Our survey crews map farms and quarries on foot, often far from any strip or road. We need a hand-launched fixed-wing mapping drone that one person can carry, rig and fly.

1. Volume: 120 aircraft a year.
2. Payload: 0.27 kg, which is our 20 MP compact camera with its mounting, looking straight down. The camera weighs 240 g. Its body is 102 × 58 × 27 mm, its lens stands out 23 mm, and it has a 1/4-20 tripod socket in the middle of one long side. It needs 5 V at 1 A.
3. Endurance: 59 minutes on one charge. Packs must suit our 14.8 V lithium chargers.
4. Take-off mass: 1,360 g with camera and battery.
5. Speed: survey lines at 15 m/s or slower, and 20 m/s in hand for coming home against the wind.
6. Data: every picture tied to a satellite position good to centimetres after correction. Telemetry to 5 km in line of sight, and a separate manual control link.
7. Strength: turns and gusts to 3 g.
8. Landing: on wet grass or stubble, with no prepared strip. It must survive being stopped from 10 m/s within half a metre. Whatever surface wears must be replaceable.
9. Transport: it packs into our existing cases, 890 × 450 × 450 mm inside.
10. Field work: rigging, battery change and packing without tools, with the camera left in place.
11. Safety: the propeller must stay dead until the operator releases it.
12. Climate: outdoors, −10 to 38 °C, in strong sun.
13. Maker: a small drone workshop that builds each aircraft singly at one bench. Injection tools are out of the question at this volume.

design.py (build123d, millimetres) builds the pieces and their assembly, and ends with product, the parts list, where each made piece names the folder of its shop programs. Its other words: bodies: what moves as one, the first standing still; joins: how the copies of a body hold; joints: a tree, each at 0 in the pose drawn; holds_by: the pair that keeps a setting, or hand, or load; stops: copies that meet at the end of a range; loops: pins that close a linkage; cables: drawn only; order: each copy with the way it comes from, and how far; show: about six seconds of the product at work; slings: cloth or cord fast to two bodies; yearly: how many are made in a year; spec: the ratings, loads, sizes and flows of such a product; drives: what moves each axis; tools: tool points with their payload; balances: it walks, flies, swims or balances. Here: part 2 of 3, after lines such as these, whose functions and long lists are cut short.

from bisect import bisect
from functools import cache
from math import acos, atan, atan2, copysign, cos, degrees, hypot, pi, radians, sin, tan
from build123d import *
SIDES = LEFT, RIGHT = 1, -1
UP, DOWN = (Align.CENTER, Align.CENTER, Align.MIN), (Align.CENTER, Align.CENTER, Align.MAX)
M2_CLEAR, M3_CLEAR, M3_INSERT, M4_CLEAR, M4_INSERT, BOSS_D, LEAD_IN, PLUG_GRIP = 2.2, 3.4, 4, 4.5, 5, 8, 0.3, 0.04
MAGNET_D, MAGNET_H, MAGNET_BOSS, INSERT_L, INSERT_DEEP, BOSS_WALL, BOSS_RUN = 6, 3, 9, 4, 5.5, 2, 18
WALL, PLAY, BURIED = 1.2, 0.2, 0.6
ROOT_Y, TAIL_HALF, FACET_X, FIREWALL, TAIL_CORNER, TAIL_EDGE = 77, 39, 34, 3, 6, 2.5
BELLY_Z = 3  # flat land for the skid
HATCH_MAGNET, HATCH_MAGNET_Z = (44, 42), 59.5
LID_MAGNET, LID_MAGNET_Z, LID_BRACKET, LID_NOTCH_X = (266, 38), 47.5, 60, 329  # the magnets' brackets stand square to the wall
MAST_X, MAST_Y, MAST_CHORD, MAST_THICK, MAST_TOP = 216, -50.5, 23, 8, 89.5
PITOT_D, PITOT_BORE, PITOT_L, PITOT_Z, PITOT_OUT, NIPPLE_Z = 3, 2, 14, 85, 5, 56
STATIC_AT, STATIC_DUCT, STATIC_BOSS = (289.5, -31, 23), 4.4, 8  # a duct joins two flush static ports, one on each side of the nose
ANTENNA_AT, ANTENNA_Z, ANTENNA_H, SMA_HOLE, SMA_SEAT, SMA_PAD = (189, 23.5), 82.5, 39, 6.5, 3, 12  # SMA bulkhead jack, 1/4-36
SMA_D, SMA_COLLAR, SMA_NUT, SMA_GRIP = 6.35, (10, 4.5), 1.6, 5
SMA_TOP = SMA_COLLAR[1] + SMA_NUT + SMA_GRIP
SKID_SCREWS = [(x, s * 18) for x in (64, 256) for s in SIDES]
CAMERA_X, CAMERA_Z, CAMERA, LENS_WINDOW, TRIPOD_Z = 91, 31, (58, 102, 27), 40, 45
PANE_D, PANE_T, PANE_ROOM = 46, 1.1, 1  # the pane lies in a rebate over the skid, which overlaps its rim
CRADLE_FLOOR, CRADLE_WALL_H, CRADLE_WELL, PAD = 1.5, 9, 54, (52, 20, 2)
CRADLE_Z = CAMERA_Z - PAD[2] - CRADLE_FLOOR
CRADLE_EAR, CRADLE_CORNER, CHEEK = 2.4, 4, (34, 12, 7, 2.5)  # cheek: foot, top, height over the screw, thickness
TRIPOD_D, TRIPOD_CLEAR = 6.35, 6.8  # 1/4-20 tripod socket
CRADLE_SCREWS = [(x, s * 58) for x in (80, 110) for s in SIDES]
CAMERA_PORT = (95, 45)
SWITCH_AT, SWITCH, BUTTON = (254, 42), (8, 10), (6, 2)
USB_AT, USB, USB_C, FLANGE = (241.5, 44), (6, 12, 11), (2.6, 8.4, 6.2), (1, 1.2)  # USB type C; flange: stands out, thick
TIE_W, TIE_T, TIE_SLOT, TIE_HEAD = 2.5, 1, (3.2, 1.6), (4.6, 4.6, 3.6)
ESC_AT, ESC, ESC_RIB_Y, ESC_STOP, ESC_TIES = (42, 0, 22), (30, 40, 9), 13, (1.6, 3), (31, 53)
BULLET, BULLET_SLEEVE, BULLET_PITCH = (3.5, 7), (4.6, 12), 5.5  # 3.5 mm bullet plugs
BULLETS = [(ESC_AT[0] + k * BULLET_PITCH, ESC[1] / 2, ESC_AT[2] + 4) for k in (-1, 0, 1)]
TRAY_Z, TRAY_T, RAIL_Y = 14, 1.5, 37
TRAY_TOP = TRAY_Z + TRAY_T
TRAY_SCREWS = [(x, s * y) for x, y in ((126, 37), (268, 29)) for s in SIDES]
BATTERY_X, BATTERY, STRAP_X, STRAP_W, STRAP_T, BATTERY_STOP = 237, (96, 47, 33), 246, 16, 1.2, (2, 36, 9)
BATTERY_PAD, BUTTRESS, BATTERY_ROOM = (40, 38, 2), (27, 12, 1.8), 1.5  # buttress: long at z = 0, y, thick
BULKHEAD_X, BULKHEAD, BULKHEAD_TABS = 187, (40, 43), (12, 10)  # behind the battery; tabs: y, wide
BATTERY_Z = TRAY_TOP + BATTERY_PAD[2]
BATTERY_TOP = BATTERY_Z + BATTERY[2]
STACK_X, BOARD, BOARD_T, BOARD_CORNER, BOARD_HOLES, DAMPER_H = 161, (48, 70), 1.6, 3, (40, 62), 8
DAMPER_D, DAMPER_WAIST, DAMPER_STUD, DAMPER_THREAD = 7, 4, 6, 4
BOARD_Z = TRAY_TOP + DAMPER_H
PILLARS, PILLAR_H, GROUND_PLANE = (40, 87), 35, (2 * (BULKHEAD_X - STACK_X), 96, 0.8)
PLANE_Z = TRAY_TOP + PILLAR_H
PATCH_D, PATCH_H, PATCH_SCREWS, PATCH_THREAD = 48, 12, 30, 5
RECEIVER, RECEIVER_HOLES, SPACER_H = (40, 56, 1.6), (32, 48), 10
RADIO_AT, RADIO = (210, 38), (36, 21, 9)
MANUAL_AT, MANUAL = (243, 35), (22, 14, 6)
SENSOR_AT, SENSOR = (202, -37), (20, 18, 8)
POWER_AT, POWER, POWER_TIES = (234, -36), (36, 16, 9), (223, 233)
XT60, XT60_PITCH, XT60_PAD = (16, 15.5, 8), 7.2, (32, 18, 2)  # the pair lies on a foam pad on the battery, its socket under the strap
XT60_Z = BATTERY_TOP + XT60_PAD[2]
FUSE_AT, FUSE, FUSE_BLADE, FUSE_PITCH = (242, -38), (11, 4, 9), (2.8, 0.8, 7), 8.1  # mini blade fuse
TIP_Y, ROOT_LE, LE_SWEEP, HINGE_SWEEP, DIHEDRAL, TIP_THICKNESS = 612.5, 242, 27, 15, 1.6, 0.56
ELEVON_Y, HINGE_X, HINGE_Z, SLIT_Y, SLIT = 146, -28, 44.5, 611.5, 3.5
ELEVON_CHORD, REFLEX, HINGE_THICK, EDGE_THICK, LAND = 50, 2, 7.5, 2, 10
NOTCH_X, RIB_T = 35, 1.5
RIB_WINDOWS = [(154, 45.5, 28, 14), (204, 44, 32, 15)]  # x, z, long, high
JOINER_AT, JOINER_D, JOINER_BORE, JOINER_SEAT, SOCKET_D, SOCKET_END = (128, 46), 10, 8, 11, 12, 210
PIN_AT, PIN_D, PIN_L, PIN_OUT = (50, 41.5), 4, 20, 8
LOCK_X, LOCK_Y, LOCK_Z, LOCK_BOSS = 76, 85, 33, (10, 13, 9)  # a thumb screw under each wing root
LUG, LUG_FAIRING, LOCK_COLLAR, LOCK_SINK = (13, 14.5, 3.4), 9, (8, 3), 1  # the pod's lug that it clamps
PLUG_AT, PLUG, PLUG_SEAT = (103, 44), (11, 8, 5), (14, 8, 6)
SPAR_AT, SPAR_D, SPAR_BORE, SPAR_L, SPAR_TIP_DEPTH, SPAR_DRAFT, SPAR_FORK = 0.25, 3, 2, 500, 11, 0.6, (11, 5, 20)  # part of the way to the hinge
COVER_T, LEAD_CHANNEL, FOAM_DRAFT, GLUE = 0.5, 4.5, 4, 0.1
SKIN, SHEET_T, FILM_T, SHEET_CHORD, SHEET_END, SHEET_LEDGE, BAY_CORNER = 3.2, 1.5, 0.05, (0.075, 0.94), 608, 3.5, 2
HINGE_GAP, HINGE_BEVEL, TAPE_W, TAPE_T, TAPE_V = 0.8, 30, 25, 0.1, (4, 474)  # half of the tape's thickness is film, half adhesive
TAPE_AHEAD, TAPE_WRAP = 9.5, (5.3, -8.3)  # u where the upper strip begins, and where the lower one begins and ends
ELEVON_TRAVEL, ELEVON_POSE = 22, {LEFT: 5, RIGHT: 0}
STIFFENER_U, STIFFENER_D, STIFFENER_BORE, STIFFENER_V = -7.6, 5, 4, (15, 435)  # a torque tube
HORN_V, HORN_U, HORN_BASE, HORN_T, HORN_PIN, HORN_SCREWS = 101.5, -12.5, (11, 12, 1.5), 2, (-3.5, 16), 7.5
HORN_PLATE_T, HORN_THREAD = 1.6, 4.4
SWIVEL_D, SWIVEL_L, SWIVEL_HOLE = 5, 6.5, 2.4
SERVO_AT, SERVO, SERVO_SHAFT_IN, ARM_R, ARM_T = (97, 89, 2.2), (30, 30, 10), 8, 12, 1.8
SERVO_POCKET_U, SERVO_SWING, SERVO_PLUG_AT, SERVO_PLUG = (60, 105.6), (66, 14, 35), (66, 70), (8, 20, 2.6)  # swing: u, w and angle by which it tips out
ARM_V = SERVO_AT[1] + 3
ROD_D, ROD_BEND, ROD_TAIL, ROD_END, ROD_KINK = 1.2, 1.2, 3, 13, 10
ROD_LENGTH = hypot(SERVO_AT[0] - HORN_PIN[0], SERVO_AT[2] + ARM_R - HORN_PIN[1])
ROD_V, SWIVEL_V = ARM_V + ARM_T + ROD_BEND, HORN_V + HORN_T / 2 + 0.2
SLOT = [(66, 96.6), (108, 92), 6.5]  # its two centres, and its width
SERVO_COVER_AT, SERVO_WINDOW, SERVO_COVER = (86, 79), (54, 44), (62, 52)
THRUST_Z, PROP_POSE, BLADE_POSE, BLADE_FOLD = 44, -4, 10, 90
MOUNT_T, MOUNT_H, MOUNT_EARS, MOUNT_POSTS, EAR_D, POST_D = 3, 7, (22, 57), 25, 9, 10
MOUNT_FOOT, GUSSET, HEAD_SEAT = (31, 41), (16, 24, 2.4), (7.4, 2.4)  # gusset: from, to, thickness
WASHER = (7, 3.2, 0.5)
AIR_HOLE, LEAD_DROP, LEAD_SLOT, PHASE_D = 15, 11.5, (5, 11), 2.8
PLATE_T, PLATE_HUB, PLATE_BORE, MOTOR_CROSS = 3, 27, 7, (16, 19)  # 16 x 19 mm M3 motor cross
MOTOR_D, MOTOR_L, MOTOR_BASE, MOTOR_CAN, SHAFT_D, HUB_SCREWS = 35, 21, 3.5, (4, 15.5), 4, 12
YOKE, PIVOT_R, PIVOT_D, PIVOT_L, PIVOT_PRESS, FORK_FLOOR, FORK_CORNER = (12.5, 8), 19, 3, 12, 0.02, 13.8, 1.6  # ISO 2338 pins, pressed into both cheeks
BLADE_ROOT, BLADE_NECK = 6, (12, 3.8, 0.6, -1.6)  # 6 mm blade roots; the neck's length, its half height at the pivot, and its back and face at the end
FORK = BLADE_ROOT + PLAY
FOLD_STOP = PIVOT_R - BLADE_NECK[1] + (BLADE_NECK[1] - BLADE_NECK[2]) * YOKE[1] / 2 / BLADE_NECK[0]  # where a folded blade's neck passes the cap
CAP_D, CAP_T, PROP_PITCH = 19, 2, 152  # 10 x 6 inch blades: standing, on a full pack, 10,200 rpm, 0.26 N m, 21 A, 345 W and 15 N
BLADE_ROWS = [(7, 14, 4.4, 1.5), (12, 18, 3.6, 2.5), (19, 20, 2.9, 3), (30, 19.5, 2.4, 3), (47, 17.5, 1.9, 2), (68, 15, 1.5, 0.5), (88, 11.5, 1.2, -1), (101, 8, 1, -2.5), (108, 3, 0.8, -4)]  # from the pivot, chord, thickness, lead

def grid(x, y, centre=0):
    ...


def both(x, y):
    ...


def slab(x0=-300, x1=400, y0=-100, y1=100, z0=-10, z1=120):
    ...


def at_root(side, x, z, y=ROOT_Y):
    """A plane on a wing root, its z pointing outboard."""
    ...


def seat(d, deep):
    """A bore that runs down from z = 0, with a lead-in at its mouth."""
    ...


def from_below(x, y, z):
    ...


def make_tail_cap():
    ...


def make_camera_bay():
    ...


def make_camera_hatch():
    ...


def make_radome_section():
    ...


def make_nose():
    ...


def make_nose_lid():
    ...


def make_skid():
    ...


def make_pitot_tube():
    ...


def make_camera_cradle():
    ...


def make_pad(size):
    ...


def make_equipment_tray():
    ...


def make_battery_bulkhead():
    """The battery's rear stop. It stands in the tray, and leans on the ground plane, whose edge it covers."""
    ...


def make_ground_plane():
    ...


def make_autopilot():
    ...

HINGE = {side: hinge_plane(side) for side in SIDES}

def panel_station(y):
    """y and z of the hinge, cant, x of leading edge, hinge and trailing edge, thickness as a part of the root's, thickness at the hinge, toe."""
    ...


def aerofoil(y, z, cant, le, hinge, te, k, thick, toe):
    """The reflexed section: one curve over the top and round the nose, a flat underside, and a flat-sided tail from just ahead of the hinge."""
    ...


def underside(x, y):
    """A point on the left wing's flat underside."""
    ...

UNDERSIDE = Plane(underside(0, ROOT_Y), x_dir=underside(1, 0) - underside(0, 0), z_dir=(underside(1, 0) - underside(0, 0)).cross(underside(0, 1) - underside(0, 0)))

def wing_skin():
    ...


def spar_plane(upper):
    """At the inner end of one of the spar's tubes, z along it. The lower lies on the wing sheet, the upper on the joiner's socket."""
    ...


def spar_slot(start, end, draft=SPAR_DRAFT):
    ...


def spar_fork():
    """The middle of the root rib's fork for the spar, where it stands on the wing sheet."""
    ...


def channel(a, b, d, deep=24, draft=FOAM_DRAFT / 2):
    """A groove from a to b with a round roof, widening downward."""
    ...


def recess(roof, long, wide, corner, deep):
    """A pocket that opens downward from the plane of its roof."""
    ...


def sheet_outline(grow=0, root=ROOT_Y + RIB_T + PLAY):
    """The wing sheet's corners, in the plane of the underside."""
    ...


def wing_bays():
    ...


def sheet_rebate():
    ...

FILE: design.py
def on_wing(side, u, v, w):
    return HINGE[side].from_local_coords((u, side * v, w))


SERVO_MIDDLE = SERVO_AT[0] + SERVO_SHAFT_IN - SERVO[0] / 2
SERVO_TOP = SERVO_AT[2] + SERVO[2] / 2
SERVO_LEAD = (SERVO_PLUG_AT[0], SERVO_PLUG_AT[1] - SERVO_PLUG[1] / 2, SERVO_TOP - SERVO_PLUG[2] / 2 - 1.5)


@cache
def wing_pockets():
    """What opens to the left wing's underside; and the pushrod's slot."""
    (_, v, w), ((u0, v0), (u1, v1), slot), (back, front), fork = SERVO_AT, SLOT, SERVO_POCKET_U, spar_fork()
    level = lambda u, v, w, turn=0: Plane(HINGE[LEFT].location * Pos(u, v, w) * Rot(0, 0, turn))
    lead_in, lead_out = Vector(PLUG_AT[0], ROOT_Y + PLUG[1] + 8, PLUG_AT[1]), on_wing(LEFT, SERVO_LEAD[0] - 1, SERVO_LEAD[1] + 2, SERVO_LEAD[2])
    return [
        sheet_rebate(), *wing_bays(),
        channel((JOINER_AT[0], ROOT_Y, JOINER_AT[1]), (JOINER_AT[0], SOCKET_END + 0.3, JOINER_AT[1]), SOCKET_D + PLAY),
        spar_slot(0, SPAR_L + 1),
        recess(Plane((fork.X, ROOT_Y + RIB_T, fork.Z + SPAR_FORK[2] + PLAY)), SPAR_FORK[0] + PLAY, 2 * SPAR_FORK[1] + PLAY, 0.3, 26),
        recess(Plane((LOCK_X, ROOT_Y + RIB_T, LOCK_Z + LOCK_BOSS[2] + PLAY)), LOCK_BOSS[0] + PLAY, 2 * (LOCK_BOSS[1] - RIB_T) + PLAY, 0.3, 14),
        recess(Plane((PLUG_AT[0], ROOT_Y + 8, PLUG_AT[1] + PLUG[2] / 2 + 2)), PLUG[0] + 4, 24, 2, 24),
        channel(lead_in, lead_out, LEAD_CHANNEL),
        recess(level((back + front) / 2, v - SERVO[1] / 2 + 4.5, SERVO_TOP), front - back, SERVO[1] + 10.2, 1.5, 20),
        recess(level((u0 + u1) / 2, (v0 + v1) / 2, w + ARM_R + 6, degrees(atan2(v1 - v0, u1 - u0))), hypot(u1 - u0, v1 - v0) + slot, slot, slot / 2 - 0.3, 32)]


PIN_BOSS = (PIN_D + 2 * BOSS_WALL, PIN_L - PIN_OUT + 1.5)


@cache
def root_pockets():
    """The seat for the boss of the root rib's pin."""
    return [Solid.make_cone(PIN_BOSS[0] / 2 + 0.4, PIN_BOSS[0] / 2 + 0.1, PIN_BOSS[1] + 1.5, at_root(LEFT, *PIN_AT, ROOT_Y - 1))]


@cache
def make_left_wing():
    with BuildPart() as wing:
        add(wing_skin())
        for pocket in wing_pockets() + root_pockets():
            add(pocket, mode=Mode.SUBTRACT)
    return wing.part


def make_right_wing():
    return mirror(make_left_wing(), Plane.XZ)


@cache
def make_left_root_rib():
    with BuildPart() as rib:
        extrude(Face(aerofoil(*panel_station(ROOT_Y + RIB_T))), RIB_T, dir=(0, -1, 0))
        add(slab(x1=NOTCH_X + 0.5), mode=Mode.SUBTRACT)
        with Locations(at_root(LEFT, *PIN_AT)):
            Cylinder(PIN_BOSS[0] / 2, PIN_BOSS[1], align=UP)
        with Locations((LOCK_X, ROOT_Y + LOCK_BOSS[1] / 2, LOCK_Z)):
            Box(*LOCK_BOSS, align=UP)
        with Locations(from_below(LOCK_X, LOCK_Y, LOCK_Z)):
            add(seat(M4_INSERT, LOCK_BOSS[2] - WALL), mode=Mode.SUBTRACT)
        with Locations(spar_fork()):
            Box(*SPAR_FORK, align=UP)
        add(spar_slot(-3, 2 * SPAR_FORK[1], 0) & slab(y0=ROOT_Y + RIB_T), mode=Mode.SUBTRACT)
        with Locations(at_root(LEFT, *PLUG_AT)):
            Box(*PLUG_SEAT, align=UP)
            Box(PLUG[0] + PLAY, PLUG[2] + PLAY, PLUG_SEAT[2], align=UP, mode=Mode.SUBTRACT)
        for place, d, deep in ((PIN_AT, PIN_D + PLAY, PIN_L - PIN_OUT), (JOINER_AT, SOCKET_D + PLAY, RIB_T)):
            with Locations(at_root(LEFT, *place).reverse()):
                add(seat(d, deep), mode=Mode.SUBTRACT)
        for x, z, long, high in RIB_WINDOWS:
            with BuildSketch(at_root(LEFT, x, z)):
                SlotOverall(long, high)
            extrude(amount=RIB_T, mode=Mode.SUBTRACT)
    return rib.part


def make_right_root_rib():
    return mirror(make_left_root_rib(), Plane.XZ)


def under_servo():
    """On the underside, square to the hinge."""
    x, y, _ = on_wing(LEFT, *SERVO_COVER_AT, SERVO_AT[2])
    return Plane(underside(x, y), x_dir=HINGE[LEFT].y_dir.cross(UNDERSIDE.z_dir), z_dir=UNDERSIDE.z_dir)


def sheet_plan():
    """The wing sheet and its film, with the servo's window and a notch for the root rib's boss."""
    with BuildSketch() as plan:
        Polygon(*sheet_outline(), align=None)
        fillet(plan.vertices(), 1)
        with Locations(UNDERSIDE.location.inverse() * under_servo().location):
            RectangleRounded(*SERVO_WINDOW, 3, mode=Mode.SUBTRACT)
        with Locations(tuple(UNDERSIDE.to_local_coords(underside(LOCK_X, ROOT_Y)))[:2]):
            RectangleRounded(LOCK_BOSS[0] + 2, 2 * LOCK_BOSS[1] + 2, 1, mode=Mode.SUBTRACT)
    return plan.sketch


def make_wing_sheet():
    with BuildPart() as sheet:
        extrude(sheet_plan(), SHEET_T / 2, both=True)
    return sheet.part


def make_wing_film():
    with BuildPart() as film:
        extrude(sheet_plan(), FILM_T / 2, both=True)
    return film.part


def make_servo_cover():
    with BuildPart() as cover:
        with BuildSketch():
            RectangleRounded(*SERVO_COVER, 5)
        extrude(amount=-COVER_T)
    return cover.part


ELEVON_WIDTH = ELEVON_CHORD * cos(radians(HINGE_SWEEP))
ELEVON_LENGTH = (SLIT_Y - SLIT - ELEVON_Y) / cos(radians(HINGE_SWEEP))


def elevon_under(u):
    return -HINGE_THICK - u * (HINGE_THICK - EDGE_THICK) / ELEVON_WIDTH


ELEVON_HEEL = -HINGE_GAP - 6 * tan(radians(HINGE_BEVEL))
STIFFENER_W = elevon_under(STIFFENER_U) + STIFFENER_D / 2 + GLUE / 2


def elevon_section():
    """Corners (u, w): flat top, blunt trailing edge, groove for the torque tube, and a nose bevelled to let it down."""
    r = (STIFFENER_D + GLUE) / 2
    groove = [(STIFFENER_U + r / cos(pi / 8) * cos(k * pi / 8), STIFFENER_W + r / cos(pi / 8) * sin(k * pi / 8)) for k in (7, 5, 3, 1)]
    return [(-HINGE_GAP, 0), (-ELEVON_WIDTH, 0), (-ELEVON_WIDTH, -EDGE_THICK), (STIFFENER_U - r, elevon_under(STIFFENER_U - r)), *groove,
            (STIFFENER_U + r, elevon_under(STIFFENER_U + r)), (ELEVON_HEEL, elevon_under(ELEVON_HEEL)), (-HINGE_GAP, -1)]


@cache
def make_left_elevon():
    skew = ELEVON_WIDTH * tan(radians(HINGE_SWEEP))
    with BuildPart() as elevon:
        with BuildSketch(Plane.XZ):
            Polygon(*elevon_section(), align=None)
        extrude(amount=ELEVON_LENGTH + skew, dir=(0, 1, 0))
        for v, keep in ((0, Keep.TOP), (ELEVON_LENGTH, Keep.BOTTOM)):  # both ends run fore and aft
            split(bisect_by=Plane((0, v, 0), z_dir=(sin(radians(HINGE_SWEEP)), cos(radians(HINGE_SWEEP)), 0)), keep=keep)
        with Locations(*[(HORN_U, HORN_V + s * HORN_SCREWS / 2, 0) for s in SIDES]):
            Hole(M2_CLEAR / 2)
    return elevon.part


def make_right_elevon():
    return mirror(make_left_elevon(), Plane.XZ)


def rod_corners():
    """The pushrod's centre line, from the tail of its Z-bend to its free end; the origin lies in the servo arm's hole."""
    out = SWIVEL_V + SWIVEL_HOLE - ARM_V
    return [(ROD_TAIL + ROD_BEND, -ROD_BEND), (0, -ROD_BEND), (0, ROD_V - ARM_V), (-ROD_LENGTH + ROD_KINK, out), (-ROD_LENGTH - ROD_END, out)]


def make_pushrod():
    with BuildPart() as rod:
        with BuildLine() as path:
            FilletPolyline(*rod_corners(), radius=ROD_BEND)
        with BuildSketch(Plane((*rod_corners()[0], 0), z_dir=(-1, 0, 0))):
            Circle(ROD_D / 2)
        sweep(path=path.line)
    return rod.part


# ================================================================ propeller drive; z runs aft along the shaft, x is up
def motor_holes():
    return [(d / 2 * cos(radians(a)), d / 2 * sin(radians(a))) for d, first in zip(MOTOR_CROSS, (45, 135)) for a in (first, first + 180)]


def make_motor_mount():
    with BuildPart() as mount:
        with BuildSketch() as foot:
            Rectangle(*MOUNT_FOOT)
            with Locations((MOUNT_EARS[0] / 2, 0), (-MOUNT_EARS[0] / 2, 0)):
                SlotCenterToCenter(MOUNT_EARS[1], EAR_D, rotation=90)
            fillet([v for v in foot.vertices() if abs(v.X) < MOUNT_EARS[0] / 2 and abs(v.Y) < MOUNT_EARS[1] / 2], 5)
        extrude(amount=MOUNT_T)
        with Locations(*grid(MOUNT_POSTS, MOUNT_POSTS)):
            Cylinder(POST_D / 2, MOUNT_H, align=UP)
        for x in (MOUNT_POSTS / 2, -MOUNT_POSTS / 2):  # gussets from the posts toward the ears
            with BuildSketch(Plane.YZ.offset(x)):
                for s in SIDES:
                    Polygon(*[(s * GUSSET[0], MOUNT_T), (s * GUSSET[1], MOUNT_T), (s * GUSSET[0], MOUNT_H)][::s], align=None)
            extrude(amount=GUSSET[2] / 2, both=True)
        with BuildSketch():
            Circle(AIR_HOLE / 2)
            with Locations((1.5 - LEAD_DROP, 0)):  # the motor's three plugs pass side by side
                RectangleRounded(LEAD_SLOT[0] + 3, 3 * BULLET_SLEEVE[0] + PLAY, 2.5)
            with Locations(*grid(*MOUNT_EARS)):
                Circle(M3_CLEAR / 2)
        extrude(amount=MOUNT_H, mode=Mode.SUBTRACT)
        with Locations(*[from_below(x, y, 0) for x, y in grid(MOUNT_POSTS, MOUNT_POSTS)]):
            CounterBoreHole(M3_CLEAR / 2, HEAD_SEAT[0] / 2, HEAD_SEAT[1])
    return mount.part


def make_motor_plate():
    with BuildPart() as plate:
        with BuildSketch():
            Circle(PLATE_HUB / 2)
            for a in (45, 135):
                SlotCenterToCenter(MOUNT_POSTS * 2 ** 0.5, EAR_D, rotation=a)
            with Locations((-LEAD_DROP - 2, 0)):  # notch for the motor's leads
                RectangleRounded(LEAD_SLOT[0] + 3, LEAD_SLOT[1] + 0.5, 2.5, mode=Mode.SUBTRACT)
            Circle(PLATE_BORE / 2, mode=Mode.SUBTRACT)
            with Locations(*motor_holes()):
                Circle(M3_CLEAR / 2, mode=Mode.SUBTRACT)
        extrude(amount=PLATE_T)
        with Locations(*[(x, y, PLATE_T) for x, y in grid(MOUNT_POSTS, MOUNT_POSTS)]):
            Hole(1.5)
    return plate.part


def make_propeller_yoke():
    with BuildPart() as yoke:
        with BuildSketch(Plane.YZ), Locations((0, YOKE[1] / 2)):
            SlotCenterToCenter(2 * PIVOT_R, YOKE[1])
            with Locations((PIVOT_R, 0), (-PIVOT_R, 0)):
                Circle((PIVOT_D - PIVOT_PRESS) / 2, mode=Mode.SUBTRACT)
        extrude(amount=YOKE[0] / 2, both=True)
        with BuildSketch():
            with Locations(*both(0, FORK_FLOOR + 10)):
                RectangleRounded(FORK, 20, FORK_CORNER)
            with Locations(*both(0, HUB_SCREWS / 2)):
                Circle(M3_CLEAR / 2)
            Circle(SHAFT_D / 2)
        extrude(amount=YOKE[1], mode=Mode.SUBTRACT)
        rims = yoke.edges().filter_by(GeomType.CIRCLE)
        chamfer([e for e in rims if abs(e.radius - PIVOT_D / 2) < PIVOT_PRESS and abs(e.arc_center.X) > FORK / 2 + 1 or e.arc_center.length < 0.01], LEAD_IN)
    return yoke.part


def make_propeller_cap():
    with BuildPart() as cap:
        with BuildSketch() as plan:
            Circle(CAP_D / 2)
            RectangleRounded(BLADE_ROOT, 2 * FOLD_STOP, 1)  # two tongues over the forks stop the folding blades
            fillet(plan.vertices().filter_by(lambda v: abs(v.Y) < CAP_D / 2 and abs(v.X) < BLADE_ROOT), 2)
            with Locations(*both(0, HUB_SCREWS / 2)):
                Circle(M3_CLEAR / 2, mode=Mode.SUBTRACT)
        extrude(amount=CAP_T)
    return cap.part


# ================================================================ bought parts
def tube(d, bore, long):
    with BuildPart() as part:
        Cylinder(d / 2, long, align=UP)
        if bore:
            Cylinder(bore / 2, long, align=UP, mode=Mode.SUBTRACT)
    return part.part


def screw(d, long, head_d, head_h, key):
    """A button or pan head with a hexagon socket."""
    with BuildPart() as part:
        with BuildSketch(Plane.XZ):
            with BuildLine():
                Polyline((head_d / 2, 0.25), (head_d / 2, 0), (d / 2, 0), (d / 2, 0.3 - long), (d / 2 - 0.3, -long), (0, -long), (0, head_h), (0.25 * head_d, head_h))
                RadiusArc((0.25 * head_d, head_h), (head_d / 2, 0.25), 0.55 * head_d)
            make_face()
        revolve(axis=Axis.Z)
        with BuildSketch(Plane.XY.offset(head_h)):
            RegularPolygon(key / 2, 6, major_radius=False)
        extrude(amount=-0.7 * head_h, mode=Mode.SUBTRACT)
    return part.part


def hexagon(flats, long, bore):
    with BuildPart() as part:
        with BuildSketch():
            RegularPolygon(flats / 2, 6, major_radius=False)
            Circle(bore / 2, mode=Mode.SUBTRACT)
        extrude(amount=long)
    return part.part


def thumb_screw(d, long, head_d, head_h, collar=(0, 0)):
    with BuildPart() as part:
        with BuildSketch(Plane.XY.offset(collar[1])):
            Circle(head_d / 2)
            with PolarLocations(head_d / 2 + 0.3, 12):
                Circle(0.9, mode=Mode.SUBTRACT)
        extrude(amount=head_h)
        if collar[1]:
            Cylinder(collar[0] / 2, collar[1], align=UP)
        Cylinder(d / 2, long, align=DOWN)
    return part.part


def case(size, corner=1.5):
    """A small sleeved or potted module, standing on z = 0."""
    with BuildPart() as part:
        with BuildSketch():
            RectangleRounded(*size[:2], corner)
        extrude(amount=size[2])
        chamfer(part.edges().group_by(Axis.Z)[-1], 0.6)
    return part.part


def make_skid_screw():
    with BuildPart() as part:
        Cone(1.5, 3.36, 1.86, align=DOWN)
        Cylinder(1.5, 8, align=DOWN)
        with BuildSketch():
            RegularPolygon(1, 6, major_radius=False)
        extrude(amount=-1.3, mode=Mode.SUBTRACT)
    return part.part


def make_insert(d, long):
    with BuildPart() as part:
        Cylinder(d / 2 + 0.5, long, align=DOWN)
        Cylinder(d / 2, long, align=DOWN, mode=Mode.SUBTRACT)
    return part.part


def make_set_screw():
    with BuildPart() as part:
        Cylinder(1.5, 3, align=DOWN)
        with BuildSketch():
            RegularPolygon(0.75, 6, major_radius=False)
        extrude(amount=-1.2, mode=Mode.SUBTRACT)
    return part.part


def make_pivot_pin():
    with BuildPart() as pin:
        Cylinder(PIVOT_D / 2, PIVOT_L, align=UP)
        chamfer(pin.edges().filter_by(GeomType.CIRCLE), LEAD_IN)
    return pin.part


def cable_tie(corners):
    """Drawn tight round these corners (y, z), with its head on the highest side."""
    with BuildPart() as tie:
        with BuildSketch(Plane.YZ):
            inside = Polygon(*corners, align=None)
            offset(amount=TIE_T)
            add(inside, mode=Mode.SUBTRACT)
        extrude(amount=TIE_W / 2, both=True)
        with Locations((0, 0, max(z for _, z in corners) + TIE_T / 2)):
            Box(*TIE_HEAD, align=UP)
    return tie.part


def make_controller_tie():
    half = [(ESC_RIB_Y + BOSS_WALL / 2, -BOSS_WALL), (ESC[1] / 2, 0), (ESC[1] / 2, ESC[2])]
    return cable_tie([*half, *((-y, z) for y, z in half[::-1])])


def make_module_tie():
    half = [(POWER[1] / 2, -TRAY_T), (POWER[1] / 2, POWER[2])]
    return cable_tie([*half, *((-y, z) for y, z in half[::-1])])


def make_motor_base():
    with BuildPart() as base:
        Cylinder(MOTOR_D / 2, MOTOR_BASE, align=UP)
        chamfer(base.edges().sort_by(Axis.Z)[0], 1.2)
        with BuildSketch(Plane.XY.offset(MOTOR_BASE - 1.5)):  # turned groove
            Circle(MOTOR_D / 2)
            Circle(MOTOR_D / 2 - 0.6, mode=Mode.SUBTRACT)
        extrude(amount=0.7, mode=Mode.SUBTRACT)
        Cylinder(5.5, MOTOR_CAN[1] - 0.5, align=UP)
        Cylinder(4.5, MOTOR_CAN[1], align=UP, mode=Mode.SUBTRACT)
        with Locations(*motor_holes()):
            Cylinder(1.5, MOTOR_BASE, align=UP, mode=Mode.SUBTRACT)
        with Locations((12.5, 0), (0, 12.5), (0, -12.5)):
            Cylinder(2.8, MOTOR_BASE, align=UP, mode=Mode.SUBTRACT)
    return base.part


def make_motor_stator():
    with BuildPart() as stator:
        with BuildSketch(Plane.XY.offset(MOTOR_CAN[0] + 1)):
            Circle(8)
            with PolarLocations(10.6, 12):
                RectangleRounded(7, 3.6, 1)
            Circle(5.5, mode=Mode.SUBTRACT)
        extrude(amount=MOTOR_CAN[1] - MOTOR_CAN[0] - 1.5)
    return stator.part


def make_motor_can():
    with BuildPart() as can:
        with BuildSketch(Plane.XY.offset(MOTOR_CAN[0])):
            Circle(MOTOR_D / 2)
            Circle(16, mode=Mode.SUBTRACT)
            with PolarLocations(15.4, 14):  # magnets
                Rectangle(1.8, 5)
        extrude(amount=MOTOR_CAN[1] - MOTOR_CAN[0])
    return can.part


def make_motor_bell():
    z = MOTOR_CAN[1]
    with BuildPart() as bell:
        with BuildSketch(Plane.XZ):
            Polygon((0, 0.5), (SHAFT_D / 2, 0.5), (SHAFT_D / 2, z + 0.7), (9, z + 0.7), (10, z + 2.6), (15.8, z + 0.6), (15.8, z), (MOTOR_D / 2, z), (MOTOR_D / 2, z + 1.3), (9.5, MOTOR_L - 1), (9.5, MOTOR_L),
                    (SHAFT_D / 2 - 0.02, MOTOR_L), (SHAFT_D / 2 - 0.02, MOTOR_L + 5), (SHAFT_D / 2 - 0.5, MOTOR_L + 5.5), (0, MOTOR_L + 5.5), align=None)
        revolve(axis=Axis.Z)
        with BuildSketch(Plane.XY.offset(z)):
            for a in range(-30, 330, 90):
                SlotArc(Edge.make_circle(13, start_angle=a + 6, end_angle=a + 54), 5.2)
        extrude(amount=MOTOR_L, mode=Mode.SUBTRACT)
        with Locations(*[(x, y, z) for x, y in both(0, HUB_SCREWS / 2)]):
            Cylinder(1.5, MOTOR_L, align=UP, mode=Mode.SUBTRACT)
    return bell.part


def blade_section(r, chord, thick, lead):
    pitch = atan(PROP_PITCH / (2 * pi * (r + PIVOT_R))) * min(1, 0.6 + r / 45)
    plane = Plane((0, r, 0), x_dir=(cos(pitch), 0, -sin(pitch)), z_dir=(0, 1, 0))
    shape = [(-0.5, 0), (-0.3, 0.38), (0.1, 0.7), (0.4, 0.45), (0.5, 0), (0.4, -0.25), (0.1, -0.3), (-0.3, -0.2)]
    return plane * Wire([Edge.make_spline([(lead + a * chord, b * thick) for a, b in shape], periodic=True, parameters=list(range(9)))])


def make_propeller_blade():
    """Its origin is the pivot, y runs out to the tip and x is the way it turns."""
    neck, half, back, face = BLADE_NECK
    with BuildPart() as blade:
        add(Solid.make_loft([blade_section(*row) for row in BLADE_ROWS]))
        with BuildSketch(Plane.YZ):
            Circle(YOKE[1] / 2)
            Polygon((0, -half), (neck, face), (neck, back), (0, half), align=None)
        extrude(amount=BLADE_ROOT / 2, both=True)
        with Locations((0, (FORK_FLOOR - PIVOT_R) / 2, -1.75)):  # the heel stops it when it is open
            Box(BLADE_ROOT - 2 * FORK_CORNER, PIVOT_R - FORK_FLOOR, 3.5)
        Cylinder(PIVOT_D / 2 + 0.04, FORK, rotation=(0, 90, 0), mode=Mode.SUBTRACT)
    return blade.part


def make_servo_case():
    """Its origin lies where the shaft leaves it, along +y."""
    with BuildPart() as servo:
        with Locations((SERVO_MIDDLE - SERVO_AT[0], -SERVO[1] / 2, 0)):
            Box(*SERVO)
        fillet(servo.edges().filter_by(Axis.Z), 1.5)
        with BuildSketch(Plane.XZ):
            Circle(4.5)
        extrude(amount=-1)
        Cylinder(2.55, 12, rotation=(90, 0, 0), mode=Mode.SUBTRACT)
    return servo.part


SPLINE_END = ARM_V - SERVO_AT[1] + 0.8


def make_servo_output():
    with BuildPart() as output:
        with BuildSketch(Plane.XZ.offset(6)):
            Circle(2.5)
        extrude(amount=-6 - SPLINE_END)
        with Locations((0, SPLINE_END, 0)):
            Cylinder(1, 9, rotation=(90, 0, 0), mode=Mode.SUBTRACT)
    return output.part


def make_servo_arm():
    """On the servo's 5 mm spline; y = 0 is the inner face of its blade."""
    seat = SPLINE_END - (ARM_V - SERVO_AT[1])
    with BuildPart() as arm:
        with BuildSketch(Plane.XZ):
            Polygon((0, -3.4), (ARM_R, -1.9), (ARM_R, 1.9), (0, 3.4), align=None)
            with Locations((ARM_R, 0)):
                Circle(1.9)
            with Locations((ARM_R, 0), (ARM_R - 3, 0)):
                Circle(ROD_D / 2 + 0.05, mode=Mode.SUBTRACT)
        extrude(amount=-ARM_T)
        with BuildSketch(Plane.XZ.offset(1.6)):
            Circle(3.6)
        extrude(amount=-1.6 - ARM_T)
        with BuildSketch(Plane.XZ.offset(-seat)):
            Circle(2.5)
        extrude(amount=5, mode=Mode.SUBTRACT)
        Cylinder(1.1, 10, rotation=(90, 0, 0), mode=Mode.SUBTRACT)
        mouths = [e for e in arm.edges().filter_by(GeomType.CIRCLE) if e.radius < ROD_D and e.arc_center.X > ARM_R - 1]
        chamfer(mouths, 0.55)  # countersunk from both sides, so that the Z-bend passes
    return arm.part


def make_control_horn():
    """Its origin lies on the hinge line."""
    (u, w), back, front = HORN_PIN, HORN_U - HORN_BASE[0] / 2, HORN_U + HORN_BASE[0] / 2
    with BuildPart() as horn:
        with BuildSketch(Plane.XY.offset(TAPE_T)), Locations((HORN_U, 0)):
            RectangleRounded(*HORN_BASE[:2], 3)
            with Locations(*both(0, HORN_SCREWS / 2)):
                Circle(M2_CLEAR / 2, mode=Mode.SUBTRACT)
        extrude(amount=HORN_BASE[2] - TAPE_T)
        with BuildSketch(Plane.XZ):
            Polygon((back + 1, 1), (front - 0.5, 1), (front - 0.5, 3.5), (u + 2, 6.5), (u + 2.6, w), (u - 2.2, w + 1.4), (back + 7, 6), align=None)
            with Locations(HORN_PIN):
                Circle(2.6)
                Circle(1.05, mode=Mode.SUBTRACT)
        extrude(amount=HORN_T / 2, both=True)
    return horn.part


def make_horn_plate():
    back, front, low = HORN_U - 4, HORN_U + 4, elevon_under(HORN_U) - HORN_PLATE_T
    with BuildPart() as plate:
        with BuildSketch(Plane.XZ):
            Polygon((back, low), (front, low), (front, elevon_under(front)), (back, elevon_under(back)), align=None)
        extrude(amount=HORN_BASE[1] / 2, both=True)
        with Locations(*[(x, y, low) for x, y in both(HORN_U, HORN_SCREWS / 2)]):
            Cylinder(2.1, HORN_THREAD - HORN_PLATE_T, align=DOWN)
            Cylinder(1, 20, mode=Mode.SUBTRACT)
    return plate.part


SWIVEL_NECK = HORN_T + 0.4

def make_swivel():
    """Barrel along +z, stub along -z, the rod's hole along x."""
    with BuildPart() as swivel:
        Cylinder(SWIVEL_D / 2, SWIVEL_L, align=UP)
        chamfer(swivel.edges().sort_by(Axis.Z)[-1], 0.4)
        Cylinder(1, SWIVEL_NECK + 2.6, align=DOWN)
        with Locations((0, 0, SWIVEL_HOLE)):
            Cylinder(ROD_D / 2 + 0.05, SWIVEL_D + 1, rotation=(0, 90, 0), mode=Mode.SUBTRACT)
            Cylinder(1.5, SWIVEL_L, align=UP, mode=Mode.SUBTRACT)
    return swivel.part


def on_flap(side, u, w):
    a = radians(ELEVON_POSE[side])
    return u * cos(a) + w * sin(a), w * cos(a) - u * sin(a)


def tape_strip(side, points):
    """A strip along the hinge that is stuck to these corners (u, w), and lies to their right."""
    points = [Vector(p) for p in points]
    normals = [(b - a).cross(Vector(0, 0, 1)).normalized() for a, b in zip(points, points[1:])]
    backs = [p + (m + n) * (TAPE_T / (1 + m.dot(n))) for p, m, n in zip(points, normals[:1] + normals, normals + normals[-1:])]
    with BuildPart() as tape:
        with BuildSketch(Plane.XZ.offset(-side * TAPE_V[0])):
            Polygon(*points, *backs[::-1], align=None)
        extrude(amount=TAPE_V[1] - TAPE_V[0], dir=(0, side, 0))
    return tape.part


def make_hinge_tape(side):
    """The upper strip, which the horn clamps to the elevon."""
    with BuildPart() as tape:
        add(tape_strip(side, [(TAPE_AHEAD, 0), (0, 0), on_flap(side, TAPE_AHEAD - TAPE_W, 0)]))
        with Locations(*[Rot(0, ELEVON_POSE[side], 0) * Pos(HORN_U, side * HORN_V + y, 0) for _, y in both(0, HORN_SCREWS / 2)]):
            Cylinder(M2_CLEAR / 2, 2, mode=Mode.SUBTRACT)
    return tape.part


def make_lower_hinge_tape(side):
    """The lower strip runs up into the gap, where it sticks to the upper one, so that neither is peeled."""
    lean, top = tan(radians(FOAM_DRAFT / 2)), HINGE[LEFT]
    foot = UNDERSIDE.intersect(Axis(top.origin, (lean, lean, -1)))
    ahead = foot + top.y_dir.cross(UNDERSIDE.z_dir) * (TAPE_WRAP[0] - top.to_local_coords(foot).X)
    wing = [(p.X, p.Z) for p in (top.to_local_coords(foot), top.to_local_coords(ahead))]
    elevon = [(TAPE_WRAP[1], elevon_under(TAPE_WRAP[1])), (ELEVON_HEEL, elevon_under(ELEVON_HEEL)), (-HINGE_GAP, -1), (-HINGE_GAP, 0)]
    return tape_strip(side, [*(on_flap(side, *p) for p in elevon), (0, 0), *wing])


def make_wing_plug():
    with BuildPart() as plug:
        Box(PLUG[0], PLUG[2], PLUG[1], align=UP)
        with GridLocations(3, 0, 3, 1):
            Cylinder(0.6, 4, align=DOWN)
    return plug.part


def make_servo_plug():
    """Plug and socket, mated; z = 0 is the back of the clip that holds them together."""
    with BuildPart() as plug:
        with Locations((0, 0, SERVO_LEAD[2] - SERVO_TOP)):
            Box(*SERVO_PLUG)
        Box(SERVO_PLUG[0] + 1, SERVO_PLUG[1] - 6, 2 * (SERVO_TOP - SERVO_LEAD[2]) - 0.6, align=DOWN)
    return plug.part


def make_wing_receptacle():
    with BuildPart() as socket:
        Box(PLUG[0], PLUG[2], PLUG[1] - 1, align=DOWN)
        with GridLocations(3, 0, 3, 1):
            Cylinder(0.62, 4.5, align=DOWN, mode=Mode.SUBTRACT)
    return socket.part


def make_camera():
    """Lens down; z = 0 is the front of its body."""
    with BuildPart() as camera:
        with BuildSketch():
            RectangleRounded(*CAMERA[:2], 4.5)
        extrude(amount=CAMERA[2])
        fillet(camera.edges().group_by(Axis.Z)[-1], 1.5)
        Cylinder(26, 9, align=DOWN)
        Cylinder(21, 16, align=DOWN)
        Cylinder(17, 23, align=DOWN)
        with Locations((0, 0, -23)):
            Cone(13, 9, 1.5, align=UP, mode=Mode.SUBTRACT)
        with Locations((-2, 12, CAMERA[2])):  # screen
            Box(46, 66, 1, mode=Mode.SUBTRACT)
        with Locations((-8, -36, CAMERA[2])):  # control wheel
            Cylinder(8, 0.8, align=UP)
        with Locations((-CAMERA[0] / 2, 0, TRIPOD_Z - CAMERA_Z)):
            Cylinder(TRIPOD_D / 2, 13, rotation=(0, 90, 0), mode=Mode.SUBTRACT)
        with Locations((CAMERA_PORT[0] - CAMERA_X, CAMERA[1] / 2, CAMERA_PORT[1] - CAMERA_Z)):
            Box(7, 10, 2, mode=Mode.SUBTRACT)
    return camera.part


def make_camera_plug():
    with BuildPart() as plug:
        with Locations((0, 3.5, -1.5)):
            Box(10, 7, 9)
        with Locations((0, -2.5, 0)):
            Box(7, 5, 2 + PLUG_GRIP)
    return plug.part


def make_safety_switch():
    """z = 0 is under its flange."""
    with BuildPart() as switch:
        Cylinder(SWITCH[0] / 2, SWITCH[1], align=DOWN)
        Cylinder(SWITCH[0] / 2 + FLANGE[0], FLANGE[1], align=UP)
        Cylinder(BUTTON[0] / 2, FLANGE[1] + BUTTON[1], align=UP)
        fillet(switch.edges().sort_by(Axis.Z)[-1], 1)
    return switch.part


def make_usb_socket():
    """z = 0 is under its flange."""
    with BuildPart() as socket:
        Box(*USB, align=DOWN)
        with BuildSketch():
            RectangleRounded(USB[0] + 2 * FLANGE[0], USB[1] + 2 * FLANGE[0], FLANGE[0])
        extrude(amount=FLANGE[1])
        with BuildSketch(Plane.XY.offset(FLANGE[1])):
            SlotOverall(USB_C[1], USB_C[0], rotation=90)
            Rectangle(0.7, 6.7, mode=Mode.SUBTRACT)
        extrude(amount=-USB_C[2], mode=Mode.SUBTRACT)
    return socket.part


def make_speed_controller():
    with BuildPart() as esc:
        add(case(ESC))
        with Locations((0, 0, ESC[2])), GridLocations(0, 4, 1, 8):  # heat sink
            Box(ESC[0] - 6, 2, 4, mode=Mode.SUBTRACT)
        with Locations(*[Plane(Vector(p) - ESC_AT, z_dir=(0, 1, 0)) for p in BULLETS]):
            Hole(BULLET[0] / 2, BULLET[1] + 0.5)
    return esc.part


def make_phase_plug():
    with BuildPart() as plug:
        Cylinder(BULLET_SLEEVE[0] / 2, BULLET_SLEEVE[1], align=UP)
        Cylinder((BULLET[0] + PLUG_GRIP) / 2, BULLET[1], align=DOWN)
        chamfer(plug.edges().sort_by(Axis.Z)[0], 0.6)
    return plug.part


def make_power_module():
    with BuildPart() as module:
        add(case(POWER))
        with Locations((FUSE_AT[0] - POWER_AT[0], FUSE_AT[1] - POWER_AT[1], POWER[2])), GridLocations(FUSE_PITCH, 0, 2, 1):
            Box(FUSE_BLADE[0], FUSE_BLADE[1] - PLUG_GRIP, FUSE_BLADE[2] + 0.5, align=DOWN, mode=Mode.SUBTRACT)
    return module.part


def make_main_fuse():
    with BuildPart() as fuse:
        add(case(FUSE, 1))
        with GridLocations(FUSE_PITCH, 0, 2, 1):
            Box(*FUSE_BLADE, align=DOWN)
    return fuse.part


def make_battery_socket():
    """It lies on z = 0, and its mouth faces ahead."""
    with BuildPart() as socket:
        Box(*XT60, align=UP)
        with Locations((XT60[0] / 2, 0, XT60[2] / 2)):
            Box(XT60[0], XT60[1] - 2, XT60[2] - 2, mode=Mode.SUBTRACT)
    return socket.part


def make_battery_plug():
    """Its origin is the socket's."""
    with BuildPart() as plug:
        with Locations((0.75 * XT60[0], 0, 0)):
            Box(XT60[0] / 2, *XT60[1:], align=UP)
        with Locations((XT60[0] / 2, 0, XT60[2] / 2)):
            Box(XT60[0] - 2, XT60[1] - 2, XT60[2] - 2 + PLUG_GRIP)
    return plug.part


def make_battery():
    with BuildPart() as battery:
        Box(*BATTERY, align=UP)
        fillet(battery.edges(), 2.5)
    return battery.part


def make_battery_pad():
    with BuildPart() as pad:
        Box(*BATTERY_PAD, align=UP)
    return pad.part


def make_battery_strap():
    top = BATTERY_PAD[2] + BATTERY[2]
    half = [(BATTERY[1] / 2, -TRAY_T), (BATTERY[1] / 2, top - 1), (XT60[1] / 2, top + XT60_PAD[2] + XT60[2])]
    with BuildPart() as strap:
        with BuildSketch(Plane.YZ):
            inside = Polygon(*half, *((-y, z) for y, z in half[::-1]), align=None)
            offset(amount=STRAP_T)
            add(inside, mode=Mode.SUBTRACT)
        extrude(amount=STRAP_W / 2, both=True)
    return strap.part


def make_airspeed_sensor():
    with BuildPart() as sensor:
        add(case(SENSOR))
        with Locations((4, -3, 0), (4, 3, 0)):  # total and static ports
            Cylinder(1.3, SENSOR[2] + 5, align=UP)
    return sensor.part


def make_gnss_receiver():
    """It hangs from z = 0, with its shield below."""
    with BuildPart() as receiver:
        with BuildSketch():
            RectangleRounded(*RECEIVER[:2], 2)
            with Locations(*grid(*RECEIVER_HOLES)):
                Circle(1.6, mode=Mode.SUBTRACT)
        extrude(amount=-RECEIVER[2])
        Box(24, 26, RECEIVER[2] + 3, align=DOWN)
        with Locations((-6, RECEIVER[1] / 2 - 3, 0), (7, RECEIVER[1] / 2 - 3, 0)):
            Box(10, 6, RECEIVER[2] + 4.4, align=DOWN)
    return receiver.part


def make_gnss_antenna():
    with BuildPart() as antenna:
        Cylinder(PATCH_D / 2, PATCH_H / 2, align=UP)
        Box(32, 32, PATCH_H - 3, align=UP)
        Box(26, 26, PATCH_H, align=UP)
        with Locations(*both(0, PATCH_SCREWS / 2)):
            Cylinder(1.5, PATCH_THREAD, align=UP, mode=Mode.SUBTRACT)
    return antenna.part


def make_damper():
    with BuildPart() as damper:
        Cylinder(DAMPER_D / 2, DAMPER_H, align=UP)
        with Locations((0, 0, (DAMPER_H - DAMPER_THREAD) / 2)):
            Torus(DAMPER_D / 2, (DAMPER_D - DAMPER_WAIST) / 2, mode=Mode.SUBTRACT)
        Cylinder(1.5, DAMPER_STUD, align=DOWN)
        with Locations((0, 0, DAMPER_H)):
            Cylinder(1.5, DAMPER_THREAD, align=DOWN, mode=Mode.SUBTRACT)
    return damper.part


def make_antenna_jack():
    """z = 0 is the top of its seat."""
    with BuildPart() as jack:
        with BuildSketch(Plane.XY.offset(-SMA_SEAT)):
            RegularPolygon(4, 6, major_radius=False)
        extrude(amount=-7)
        with Locations((0, 0, -SMA_SEAT)):
            Cylinder(SMA_D / 2, SMA_SEAT + SMA_TOP, align=UP)
    return jack.part


def make_data_antenna():
    tip = ANTENNA_H - SMA_TOP + SMA_GRIP
    with BuildPart() as antenna:
        with BuildSketch(Plane.XZ):
            Polygon((0, SMA_GRIP + 0.5), (SMA_D / 2, SMA_GRIP + 0.5), (SMA_D / 2, 0), (4.2, 0), (3.6, tip), (0, tip), align=None)
        revolve(axis=Axis.Z)
        fillet(antenna.edges().sort_by(Axis.Z)[-1], 1.8)
    return antenna.part


# ================================================================ places
def horn_pin(up):
    a = radians(up)
    return HORN_PIN[0] * cos(a) + HORN_PIN[1] * sin(a), HORN_PIN[1] * cos(a) - HORN_PIN[0] * sin(a)


def arm_angle(up):
    """How far the servo arm leans forward when the elevon stands so many degrees up."""
    du, dw = horn_pin(up)[0] - SERVO_AT[0], horn_pin(up)[1] - SERVO_AT[2]
    span = hypot(du, dw)
    return 90 - degrees(atan2(dw, du) - acos((ARM_R ** 2 + span ** 2 - ROD_LENGTH ** 2) / (2 * ARM_R * span)))


def arm_hole(side):
    a = radians(arm_angle(ELEVON_POSE[side]))
    return SERVO_AT[0] + ARM_R * sin(a), SERVO_AT[2] + ARM_R * cos(a)


def linkage(side, u, v, w, turn=0):
    """A place in the linkage; the right side's parts are the left's, turned over."""
    return HINGE[side].location * Pos(u, side * v, w) * Rot(0, turn, 0) * Rot(90 - 90 * side, 0, 0)


def on_arm(side, v):
    return linkage(side, SERVO_AT[0], v, SERVO_AT[2], arm_angle(ELEVON_POSE[side]) - 90)


def on_rod(side, along=0, v=ARM_V):
    (u, w), (pin_u, pin_w) = arm_hole(side), horn_pin(ELEVON_POSE[side])
    return linkage(side, u, v, w, degrees(atan2(pin_w - w, u - pin_u))) * Pos(-along, 0, 0)


def on_elevon(side, u=0, v=0, w=0):
    return HINGE[side].location * Rot(0, ELEVON_POSE[side], 0) * Pos(u, side * v, w)


def reflected(plane, side, face=1):
    """The place of a round or flat part of the left wing, on either side; face = -1 turns it over."""
    flip = lambda v: Vector(v.X, side * v.Y, v.Z)
    return Plane(flip(plane.origin), x_dir=flip(plane.x_dir), z_dir=flip(plane.z_dir) * face).location


OUTBOARD, INBOARD, OVER = Rot(-90, 0, 0), Rot(90, 0, 0), Rot(180, 0, 0)
FIREWALL_AT = Pos(0, 0, THRUST_Z) * Rot(0, -90, 0)
MOTOR_AT = FIREWALL_AT * Pos(0, 0, MOUNT_H + PLATE_T)
ROTOR_AT = MOTOR_AT * Rot(0, 0, -PROP_POSE)
PIVOTS = [ROTOR_AT * Rot(0, 0, a) * Pos(0, PIVOT_R, MOTOR_L + YOKE[1] / 2) for a in (0, 180)]
STACK = lambda holes, z: [Pos(x, y, z) for x, y in grid(*holes, STACK_X)]
PLANE_TOP, RECEIVER_Z = PLANE_Z + GROUND_PLANE[2], PLANE_Z - SPACER_H

if __name__ == "__main__":
    m3x5, m3x6, m3x8, m3x14 = (screw(3, long, 5.7, 1.65, 2) for long in (5, 6, 8, 14))
    m2x4, m2x12 = (screw(2, long, 4, 1.6, 1.3) for long in (4, 12))
    insert, long_insert, wing_insert = make_insert(3, INSERT_L), make_insert(3, 6), make_insert(4, 6)
    magnet, bearing, pitot_tube, pad, damper = tube(MAGNET_D, 0, MAGNET_H), tube(9, SHAFT_D + 0.04, 4), make_pitot_tube(), make_pad(PAD), make_damper()
    spar, socket, stiffener = tube(SPAR_D, SPAR_BORE, SPAR_L), tube(SOCKET_D, JOINER_D + PLAY, SOCKET_END - ROOT_Y), tube(STIFFENER_D, STIFFENER_BORE, STIFFENER_V[1] - STIFFENER_V[0])
    pin, pivot_pin, wing_screw, skid_screw, washer = tube(PIN_D, 0, PIN_L), make_pivot_pin(), thumb_screw(4, 8, 12, 5, LOCK_COLLAR), make_skid_screw(), tube(*WASHER)
    pillar, spacer, m3_nut, m2_nut = hexagon(5.5, PILLAR_H, 3), hexagon(5, SPACER_H, 3), hexagon(5.5, 4, 3), hexagon(4, 2.2, 2)
    servo_case, servo_output, servo_arm, pushrod, swivel, set_screw = make_servo_case(), make_servo_output(), make_servo_arm(), make_pushrod(), make_swivel(), make_set_screw()
    horn, horn_plate, servo_cover, wing_sheet, wing_film = make_control_horn(), make_horn_plate(), make_servo_cover(), make_wing_sheet(), make_wing_film()
    plug, receptacle, servo_plug, phase_plug, blade = make_wing_plug(), make_wing_receptacle(), make_servo_plug(), make_phase_plug(), make_propeller_blade()
    controller_tie, module_tie = make_controller_tie(), make_module_tie()
    assembly = Compound(children=[
        Location() * make_camera_bay(),  # Camera bay-1
        Location() * make_tail_cap(),  # Tail cap-1
        Location() * make_radome_section(),  # Radome section-1
        Location() * make_nose(),  # Nose-1
        Location() * make_nose_lid(),  # Nose lid-1
        Location() * make_camera_hatch(),  # Camera hatch-1
        Location() * make_skid(),  # Skid-1
        Pos(CAMERA_X, 0, BELLY_Z + PLAY) * tube(PANE_D, 0, PANE_T),  # Lens pane-1
        *[Pos(x, y, 0) * OVER * skid_screw for x, y in SKID_SCREWS],  # Skid screw
        *[Pos(x, y, BELLY_Z) * OVER * insert for x, y in SKID_SCREWS],  # Insert
        *[Pos(x, y, TRAY_Z) * insert for x, y in TRAY_SCREWS],  # Insert
        *[Pos(x, y, CRADLE_Z) * insert for x, y in CRADLE_SCREWS],  # Insert
        *[FIREWALL_AT * Pos(x, y, 0) * long_insert for x, y in grid(*MOUNT_EARS)],  # Firewall insert
        *[Pos(x, y, z) * magnet for z in (HATCH_MAGNET_Z - MAGNET_H, HATCH_MAGNET_Z) for x, y in both(*HATCH_MAGNET)],  # Magnet
        *[Pos(x, y, z) * magnet for z in (LID_MAGNET_Z - MAGNET_H, LID_MAGNET_Z) for x, y in both(*LID_MAGNET)],  # Magnet
        Pos(MAST_X + MAST_CHORD / 2 + PITOT_OUT, MAST_Y, PITOT_Z) * Rot(0, -90, 0) * pitot_tube,  # Pitot tube-1
        Pos(MAST_X, MAST_Y, NIPPLE_Z + 2) * pitot_tube,  # Pitot tube-2
        Pos(STATIC_AT) * Pos(-PITOT_BORE, 0, 0) * Rot(0, -90, 0) * pitot_tube,  # Pitot tube-3
        Pos(*ANTENNA_AT, ANTENNA_Z) * make_antenna_jack(),  # Antenna jack-1
        Pos(*ANTENNA_AT, ANTENNA_Z) * tube(SMA_COLLAR[0], SMA_HOLE, SMA_COLLAR[1]),  # Antenna collar-1
        Pos(*ANTENNA_AT, ANTENNA_Z + SMA_COLLAR[1]) * hexagon(8, SMA_NUT, SMA_D),  # Antenna nut-1
        Pos(*ANTENNA_AT, ANTENNA_Z + SMA_TOP - SMA_GRIP) * make_data_antenna(),  # Data antenna-1
        Pos(0, 0, TRAY_Z) * make_equipment_tray(),  # Equipment tray-1
        Pos(BULKHEAD_X, 0, TRAY_TOP) * Plane.YZ.location * make_battery_bulkhead(),  # Battery bulkhead-1
        *[Pos(x, y, TRAY_TOP) * m3x6 for x, y in TRAY_SCREWS],  # Tray screw
        *[place * damper for place in STACK(BOARD_HOLES, TRAY_TOP)],  # Damper
        *[place * OVER * m3_nut for place in STACK(BOARD_HOLES, TRAY_Z)],  # Damper nut
        Pos(STACK_X, 0, BOARD_Z) * make_autopilot(),  # Autopilot-1
        *[place * m3x5 for place in STACK(BOARD_HOLES, BOARD_Z + BOARD_T)],  # Board screw
        *[place * pillar for place in STACK(PILLARS, TRAY_TOP)],  # Pillar
        *[place * OVER * m3x8 for place in STACK(PILLARS, TRAY_Z)],  # Pillar screw
        *[place * m3x8 for place in STACK(PILLARS, PLANE_TOP)],  # Pillar screw
        Pos(STACK_X, 0, PLANE_Z) * make_ground_plane(),  # Ground plane-1
        Pos(STACK_X, 0, PLANE_TOP) * make_gnss_antenna(),  # GNSS antenna-1
        *[Pos(x, y, PLANE_Z) * OVER * m3x5 for x, y in both(STACK_X, PATCH_SCREWS / 2)],  # Board screw
        *[place * spacer for place in STACK(RECEIVER_HOLES, RECEIVER_Z)],  # Spacer
        *[place * m3x5 for place in STACK(RECEIVER_HOLES, PLANE_TOP)],  # Board screw
        Pos(STACK_X, 0, RECEIVER_Z) * make_gnss_receiver(),  # GNSS receiver-1
        *[place * OVER * m3x5 for place in STACK(RECEIVER_HOLES, RECEIVER_Z - RECEIVER[2])],  # Board screw
        Pos(*RADIO_AT, TRAY_TOP) * case(RADIO),  # Data radio-1
        Pos(*MANUAL_AT, TRAY_TOP) * case(MANUAL),  # Manual receiver-1
        Pos(*SENSOR_AT, TRAY_TOP) * make_airspeed_sensor(),  # Airspeed sensor-1
        Pos(*POWER_AT, TRAY_TOP) * make_power_module(),  # Power module-1
        *[Pos(x, POWER_AT[1], TRAY_TOP) * module_tie for x in POWER_TIES],  # Module tie
        Pos(*FUSE_AT, TRAY_TOP + POWER[2]) * make_main_fuse(),  # Main fuse-1
        Pos(BATTERY_X, 0, TRAY_TOP) * make_battery_pad(),  # Battery pad-1
        Pos(BATTERY_X, 0, BATTERY_Z) * make_battery(),  # Battery-1
        Pos(STRAP_X, 0, TRAY_TOP) * make_battery_strap(),  # Battery strap-1
        Pos(STRAP_X + XT60[0] / 4, 0, BATTERY_TOP) * make_pad(XT60_PAD),  # Plug pad-1
        Pos(STRAP_X, 0, XT60_Z) * make_battery_socket(),  # Battery socket-1
        Pos(STRAP_X, 0, XT60_Z) * make_battery_plug(),  # Battery plug-1
        Pos(*ESC_AT) * make_speed_controller(),  # Speed controller-1
        *[Pos(x, 0, ESC_AT[2]) * controller_tie for x in ESC_TIES],  # Controller tie
        *[Pos(p) * OUTBOARD * phase_plug for p in BULLETS],  # Phase plug
        Pos(CAMERA_X, 0, CRADLE_Z) * make_camera_cradle(),  # Camera cradle-1
        *[Pos(x, y, CRADLE_Z + CRADLE_EAR) * m3x6 for x, y in CRADLE_SCREWS],  # Cradle screw
        *[Pos(x, y, CRADLE_Z + CRADLE_FLOOR) * pad for x, y in both(CAMERA_X, (CAMERA[1] - PAD[1]) / 2 - 2)],  # Camera pad
        Pos(CAMERA_X, 0, CAMERA_Z) * make_camera(),  # Camera-1
        Pos(CAMERA_X - CAMERA[0] / 2 - CHEEK[3], 0, TRIPOD_Z) * Rot(0, -90, 0) * thumb_screw(TRIPOD_D, 7.5, 16, 5),  # Camera thumb screw-1
        Pos(CAMERA_PORT[0], CAMERA[1] / 2, CAMERA_PORT[1]) * make_camera_plug(),  # Camera plug-1
        Pos(*SWITCH_AT, LID_MAGNET_Z) * make_safety_switch(),  # Safety switch-1
        Pos(*USB_AT, LID_MAGNET_Z) * make_usb_socket(),  # USB socket-1
        FIREWALL_AT * make_motor_mount(),  # Motor mount-1
        *[FIREWALL_AT * Pos(x, y, MOUNT_T) * washer for x, y in grid(*MOUNT_EARS)],  # Mount washer
        *[FIREWALL_AT * Pos(x, y, MOUNT_T + WASHER[2]) * m3x8 for x, y in grid(*MOUNT_EARS)],  # Mount screw
        FIREWALL_AT * Pos(0, 0, MOUNT_H) * make_motor_plate(),  # Motor plate-1
        *[FIREWALL_AT * Pos(x, y, HEAD_SEAT[1]) * OVER * washer for x, y in grid(MOUNT_POSTS, MOUNT_POSTS)],  # Mount washer
        *[FIREWALL_AT * Pos(x, y, HEAD_SEAT[1] - WASHER[2]) * OVER * m3x8 for x, y in grid(MOUNT_POSTS, MOUNT_POSTS)],  # Mount screw
        *[FIREWALL_AT * Pos(x, y, MOUNT_H) * OVER * m3x6 for x, y in motor_holes()],  # Motor screw
        MOTOR_AT * make_motor_base(),  # Motor base-1
        MOTOR_AT * make_motor_stator(),  # Motor stator-1
        *[MOTOR_AT * Pos(0, 0, z) * bearing for z in (1, MOTOR_CAN[1] - 4.5)],  # Motor bearing
        ROTOR_AT * make_motor_can(),  # Motor can-1
        ROTOR_AT * make_motor_bell(),  # Motor bell-1
        ROTOR_AT * Pos(0, 0, MOTOR_L) * make_propeller_yoke(),  # Propeller yoke-1
        ROTOR_AT * Pos(0, 0, MOTOR_L + YOKE[1]) * make_propeller_cap(),  # Propeller cap-1
        *[ROTOR_AT * Pos(x, y, MOTOR_L + YOKE[1] + CAP_T) * m3x14 for x, y in both(0, HUB_SCREWS / 2)],  # Hub screw
        *[ROTOR_AT * Pos(x, y, MOTOR_L + YOKE[1] / 2) * Rot(0, 90, 0) * pivot_pin for x, y in both(-PIVOT_L / 2, PIVOT_R)],  # Pivot pin
        *[place * Rot(BLADE_POSE, 0, 0) * blade for place in PIVOTS],  # Propeller blade
        at_root(RIGHT, *JOINER_AT, 0.5 - SOCKET_END).location * tube(JOINER_D, JOINER_BORE, 2 * SOCKET_END - 1),  # Wing joiner-1
        Location() * make_left_wing(),  # Left wing-1
        Location() * make_right_wing(),  # Right wing-1
        Location() * make_left_root_rib(),  # Left root rib-1
        Location() * make_right_root_rib(),  # Right root rib-1
        *[at_root(s, *JOINER_AT).location * socket for s in SIDES],  # Joiner socket
        *[reflected(UNDERSIDE.offset(SHEET_T / 2), s, s) * wing_sheet for s in SIDES],  # Wing sheet
        *[reflected(UNDERSIDE.offset(-FILM_T / 2), s, s) * wing_film for s in SIDES],  # Wing film
        *[reflected(spar_plane(upper), s) * spar for s in SIDES for upper in (True, False)],  # Spar
        *[at_root(s, *PIN_AT, ROOT_Y - PIN_OUT).location * pin for s in SIDES],  # Incidence pin
        *[Pos(x, y, LOCK_Z) * OVER * wing_insert for x, y in both(LOCK_X, LOCK_Y)],  # Wing insert
        *[Pos(x, y, LOCK_Z - LUG[2] + LOCK_SINK) * OVER * wing_screw for x, y in both(LOCK_X, LOCK_Y)],  # Wing thumb screw
        *[at_root(s, *PLUG_AT).location * plug for s in SIDES],  # Wing plug
        *[at_root(s, *PLUG_AT).location * receptacle for s in SIDES],  # Wing receptacle
        *[linkage(s, *SERVO_AT) * servo_case for s in SIDES],  # Servo case
        *[on_arm(s, SERVO_AT[1]) * servo_output for s in SIDES],  # Servo output
        *[on_arm(s, ARM_V) * servo_arm for s in SIDES],  # Servo arm
        *[on_arm(s, ARM_V + ARM_T) * OUTBOARD * m2x4 for s in SIDES],  # Arm screw
        *[HINGE[s].location * Pos(SERVO_PLUG_AT[0], s * SERVO_PLUG_AT[1], SERVO_TOP) * servo_plug for s in SIDES],  # Servo plug
        *[reflected(under_servo().offset(-FILM_T), s) * servo_cover for s in SIDES],  # Servo cover
        *[on_rod(s) * pushrod for s in SIDES],  # Pushrod
        *[on_rod(s, ROD_LENGTH, SWIVEL_V) * OUTBOARD * swivel for s in SIDES],  # Swivel
        *[on_rod(s, ROD_LENGTH, SWIVEL_V + SWIVEL_HOLE + ROD_D / 2 + 3) * OUTBOARD * set_screw for s in SIDES],  # Swivel set screw
        *[on_rod(s, ROD_LENGTH, SWIVEL_V - SWIVEL_NECK) * INBOARD * m2_nut for s in SIDES],  # Swivel nut
        on_elevon(LEFT) * make_left_elevon(),  # Left elevon-1
        on_elevon(RIGHT) * make_right_elevon(),  # Right elevon-1
        HINGE[LEFT].location * make_hinge_tape(LEFT),  # Left hinge tape-1
        HINGE[RIGHT].location * make_hinge_tape(RIGHT),  # Right hinge tape-1
        HINGE[LEFT].location * make_lower_hinge_tape(LEFT),  # Left lower hinge tape-1
        HINGE[RIGHT].location * make_lower_hinge_tape(RIGHT),  # Right lower hinge tape-1
        *[on_elevon(s, STIFFENER_U, STIFFENER_V[0], STIFFENER_W) * Rot(-90 * s, 0, 0) * stiffener for s in SIDES],  # Elevon stiffener
        *[on_elevon(s, 0, HORN_V) * horn for s in SIDES],  # Control horn
        *[on_elevon(s, 0, HORN_V) * horn_plate for s in SIDES],  # Horn plate
